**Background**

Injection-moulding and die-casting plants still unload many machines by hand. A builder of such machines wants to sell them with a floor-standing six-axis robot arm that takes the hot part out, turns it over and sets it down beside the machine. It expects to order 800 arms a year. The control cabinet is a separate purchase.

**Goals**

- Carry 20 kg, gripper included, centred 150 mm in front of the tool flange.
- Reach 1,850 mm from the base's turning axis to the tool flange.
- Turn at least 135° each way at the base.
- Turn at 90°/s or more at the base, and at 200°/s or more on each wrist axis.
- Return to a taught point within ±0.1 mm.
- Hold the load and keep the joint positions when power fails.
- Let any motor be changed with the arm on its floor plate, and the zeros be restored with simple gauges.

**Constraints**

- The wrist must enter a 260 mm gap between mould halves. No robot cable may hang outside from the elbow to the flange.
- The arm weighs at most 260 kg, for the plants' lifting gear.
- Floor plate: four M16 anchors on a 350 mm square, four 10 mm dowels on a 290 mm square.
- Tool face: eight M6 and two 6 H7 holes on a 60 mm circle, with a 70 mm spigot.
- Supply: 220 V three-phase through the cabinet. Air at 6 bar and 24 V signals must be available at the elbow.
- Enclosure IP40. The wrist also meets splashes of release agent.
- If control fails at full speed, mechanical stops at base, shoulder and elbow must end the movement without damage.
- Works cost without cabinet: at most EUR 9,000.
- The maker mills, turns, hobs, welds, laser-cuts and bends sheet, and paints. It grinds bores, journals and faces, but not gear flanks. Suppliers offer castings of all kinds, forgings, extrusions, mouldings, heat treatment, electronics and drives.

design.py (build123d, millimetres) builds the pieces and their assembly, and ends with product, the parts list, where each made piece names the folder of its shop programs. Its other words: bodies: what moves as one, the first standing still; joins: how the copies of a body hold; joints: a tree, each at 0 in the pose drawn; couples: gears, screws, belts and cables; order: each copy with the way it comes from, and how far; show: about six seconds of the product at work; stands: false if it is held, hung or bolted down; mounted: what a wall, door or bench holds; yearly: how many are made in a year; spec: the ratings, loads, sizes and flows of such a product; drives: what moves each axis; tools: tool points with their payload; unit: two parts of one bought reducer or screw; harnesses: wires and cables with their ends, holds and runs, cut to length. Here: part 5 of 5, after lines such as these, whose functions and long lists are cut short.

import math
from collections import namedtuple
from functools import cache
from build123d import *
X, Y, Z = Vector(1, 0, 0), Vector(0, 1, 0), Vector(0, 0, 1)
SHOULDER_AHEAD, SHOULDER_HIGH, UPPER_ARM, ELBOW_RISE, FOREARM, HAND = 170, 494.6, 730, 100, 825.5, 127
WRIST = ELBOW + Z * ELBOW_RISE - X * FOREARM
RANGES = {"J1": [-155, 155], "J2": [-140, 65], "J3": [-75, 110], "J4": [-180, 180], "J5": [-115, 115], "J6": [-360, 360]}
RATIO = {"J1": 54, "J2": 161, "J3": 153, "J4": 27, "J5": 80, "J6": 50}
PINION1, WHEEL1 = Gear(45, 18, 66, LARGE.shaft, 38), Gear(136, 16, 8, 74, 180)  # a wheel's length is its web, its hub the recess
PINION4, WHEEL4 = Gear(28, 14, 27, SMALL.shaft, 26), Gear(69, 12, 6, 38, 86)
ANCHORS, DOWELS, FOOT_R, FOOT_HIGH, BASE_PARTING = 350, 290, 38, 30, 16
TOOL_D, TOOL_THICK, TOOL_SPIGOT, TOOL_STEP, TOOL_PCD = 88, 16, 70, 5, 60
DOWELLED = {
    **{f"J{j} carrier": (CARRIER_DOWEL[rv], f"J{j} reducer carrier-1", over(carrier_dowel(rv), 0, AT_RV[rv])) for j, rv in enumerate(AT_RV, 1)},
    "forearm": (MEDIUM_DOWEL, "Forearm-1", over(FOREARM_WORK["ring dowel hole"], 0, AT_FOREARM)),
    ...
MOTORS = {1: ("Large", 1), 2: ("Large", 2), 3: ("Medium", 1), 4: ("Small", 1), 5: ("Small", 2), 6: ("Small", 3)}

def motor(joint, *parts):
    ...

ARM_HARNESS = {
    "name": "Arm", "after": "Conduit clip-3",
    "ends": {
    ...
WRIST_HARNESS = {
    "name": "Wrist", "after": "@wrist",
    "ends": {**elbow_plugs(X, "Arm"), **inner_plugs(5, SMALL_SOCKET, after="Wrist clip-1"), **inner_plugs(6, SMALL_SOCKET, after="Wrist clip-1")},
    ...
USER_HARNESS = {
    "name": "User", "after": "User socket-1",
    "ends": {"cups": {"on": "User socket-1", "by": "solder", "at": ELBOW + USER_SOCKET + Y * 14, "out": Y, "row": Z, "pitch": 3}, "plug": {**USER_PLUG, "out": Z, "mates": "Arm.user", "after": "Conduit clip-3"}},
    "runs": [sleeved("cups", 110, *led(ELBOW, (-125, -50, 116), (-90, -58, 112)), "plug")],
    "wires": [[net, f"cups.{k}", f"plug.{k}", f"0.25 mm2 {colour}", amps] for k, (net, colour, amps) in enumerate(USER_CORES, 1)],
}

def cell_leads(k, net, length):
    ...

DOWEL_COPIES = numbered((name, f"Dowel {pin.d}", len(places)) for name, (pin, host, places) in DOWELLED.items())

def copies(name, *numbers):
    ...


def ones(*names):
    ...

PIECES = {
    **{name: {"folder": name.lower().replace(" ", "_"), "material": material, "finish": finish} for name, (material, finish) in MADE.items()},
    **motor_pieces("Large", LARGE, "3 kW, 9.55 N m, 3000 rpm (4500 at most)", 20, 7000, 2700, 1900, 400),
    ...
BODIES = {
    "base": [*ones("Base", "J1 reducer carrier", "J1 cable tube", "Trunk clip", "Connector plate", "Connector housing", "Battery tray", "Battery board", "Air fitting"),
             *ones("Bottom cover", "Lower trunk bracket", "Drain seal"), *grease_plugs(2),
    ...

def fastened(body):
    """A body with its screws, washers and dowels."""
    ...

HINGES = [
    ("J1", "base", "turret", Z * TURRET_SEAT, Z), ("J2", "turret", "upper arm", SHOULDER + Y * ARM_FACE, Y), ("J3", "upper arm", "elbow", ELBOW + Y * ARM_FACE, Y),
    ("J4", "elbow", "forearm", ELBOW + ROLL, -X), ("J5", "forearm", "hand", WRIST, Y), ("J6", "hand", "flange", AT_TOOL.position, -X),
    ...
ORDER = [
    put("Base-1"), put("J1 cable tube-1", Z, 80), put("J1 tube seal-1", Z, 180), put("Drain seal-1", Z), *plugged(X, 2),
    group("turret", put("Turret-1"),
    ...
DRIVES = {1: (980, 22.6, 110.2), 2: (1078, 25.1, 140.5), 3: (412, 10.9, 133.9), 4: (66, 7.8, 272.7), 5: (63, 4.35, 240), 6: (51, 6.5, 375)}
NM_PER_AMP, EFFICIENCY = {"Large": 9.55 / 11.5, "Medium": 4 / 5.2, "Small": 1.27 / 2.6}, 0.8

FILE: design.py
SPUR = {1: WHEEL1.teeth / PINION1.teeth, 4: WHEEL4.teeth / PINION4.teeth}
PEAK = {j: round(limit * NM_PER_AMP[MOTORS[j][0]] * SPUR.get(j, 1) * RATIO[f"J{j}"] * EFFICIENCY) for j, (rated, limit, speed) in DRIVES.items()}
LOAD_CENTRE = WRIST - X * (HAND + 150)  # of gripper and part together

product = {
    "name": "Six-axis industrial robot arm, 20 kg, 1850 mm",
    "yearly": 800,
    "pieces": PIECES,
    "bodies": {body: fastened(body) for body in BODIES},
    "joins": [["J1 cable tube-1", "Base-1", "press"], ["J4 cable tube-1", "J4 ring-1", "press"], ["Grommet-1", "Seal cap-1", "press"], ["Buffer-1", "Buffer block-1", "overmould"],
              *[[f"J{j} shaft seal-1", f"{host}-1", "press"] for j, host in enumerate(("Seal cap", "Turret", "Elbow housing", "Elbow housing"), 1)],
              *[[copy, host, "press"] for name, (pin, host, places) in DOWELLED.items() for copy in DOWEL_COPIES[name]],
              *[[f"J{j} bearing inner ring-1", f"J{j} reducer input-1", "press"] for j in (1, 4)], ["J5 bearing outer ring-1", "Tilting body-1", "press"],
              *[[standoff, "Battery tray-1", "press"] for standoff in copies("Standoff", 1, 2, 3, 4)], *[[f"Backup cell-{k}", f"Cell clip-{k}", "clamp"] for k in (1, 2)]],
    "joints": [{"name": name, "type": "hinge", "on": parent, "moves": child, "at": at, "axis": axis, **({"range": RANGES[name]} if name in RANGES else {})} for name, parent, child, at, axis in HINGES],

    "couples": [
        {"follows": "J1 wheel", "drive": "J1", "ratio": -RATIO["J1"], "between": ones("J1 reducer input", "J1 reducer carrier"), "unit": True},
        {"follows": "J1 rotor", "drive": "J1 wheel", "ratio": -WHEEL1.teeth / PINION1.teeth, "between": ones("J1 pinion", "J1 wheel")},
        {"follows": "J2 rotor", "drive": "J2", "ratio": RATIO["J2"], "between": ones("J2 reducer input", "J2 reducer carrier"), "unit": True},
        {"follows": "J3 rotor", "drive": "J3", "ratio": -RATIO["J3"], "between": ones("J3 reducer input", "J3 reducer carrier"), "unit": True},
        {"follows": "J4 wheel", "drive": "J4", "ratio": RATIO["J4"], "between": ones("J4 reducer input", "J4 reducer carrier"), "unit": True},
        {"follows": "J4 rotor", "drive": "J4 wheel", "ratio": -WHEEL4.teeth / PINION4.teeth, "between": ones("J4 pinion", "J4 wheel")},
        {"follows": "J5 input", "drive": "J5", "ratio": -RATIO["J5"], "between": ones("J5 wave generator", "J5 reducer output"), "unit": True},
        {"follows": "J5 rotor", "drive": "J5 input", "between": ones("Motor pulley", "Reducer pulley"), "belt": "Belt-1"},
        {"follows": "J6 rotor", "drive": "J6", "ratio": -RATIO["J6"], "between": ones("J6 wave generator", "J6 reducer output"), "unit": True},
    ],
    "drives": [{"joint": f"J{j}", "by": motor(j, "stator", "rotor"), "rated": rated, "peak": PEAK[j], "speed": speed, "brake": True} for j, (rated, limit, speed) in DRIVES.items()],
    "tools": [{"on": "Tool flange-1", "at": LOAD_CENTRE, "payload_kg": 20}],
    "harnesses": [ARM_HARNESS, WRIST_HARNESS, USER_HARNESS, cell_leads(1, "CELL_A", 125), cell_leads(2, "CELL_B", 95)],
    "order": ORDER,
    "show": [
        {"move": {"J1": 45, "J2": -40, "J3": 15, "J5": -65, "J6": 45}, "seconds": 1.2},
        {"move": {"J2": -58, "J3": 12, "J5": -44}, "seconds": 0.6},
        {"move": {"J2": -10, "J3": 20, "J5": -20}, "seconds": 0.8},
        {"move": {"J1": -30, "J2": 10, "J3": -10, "J4": 180, "J5": 50, "J6": -180}, "seconds": 1.2},
        {"move": {"J1": -75, "J2": -45, "J3": 5, "J5": 50, "J6": -330}, "seconds": 1},
        {"move": dict.fromkeys(RANGES, 0), "seconds": 1.5},
    ],
    "stands": False,
    "mounted": ["Base-1"],
    "spec": {"grams": 230000, "volts": 220, "ip": 40, "mates": [["Base-1", f"holes {ANCHORS}"], ["Tool flange-1", f"PCD {TOOL_PCD}"]],
             "loads": [{"on": "Tool flange-1", "newtons": 196, "way": -Z, "at": LOAD_CENTRE}]},
}
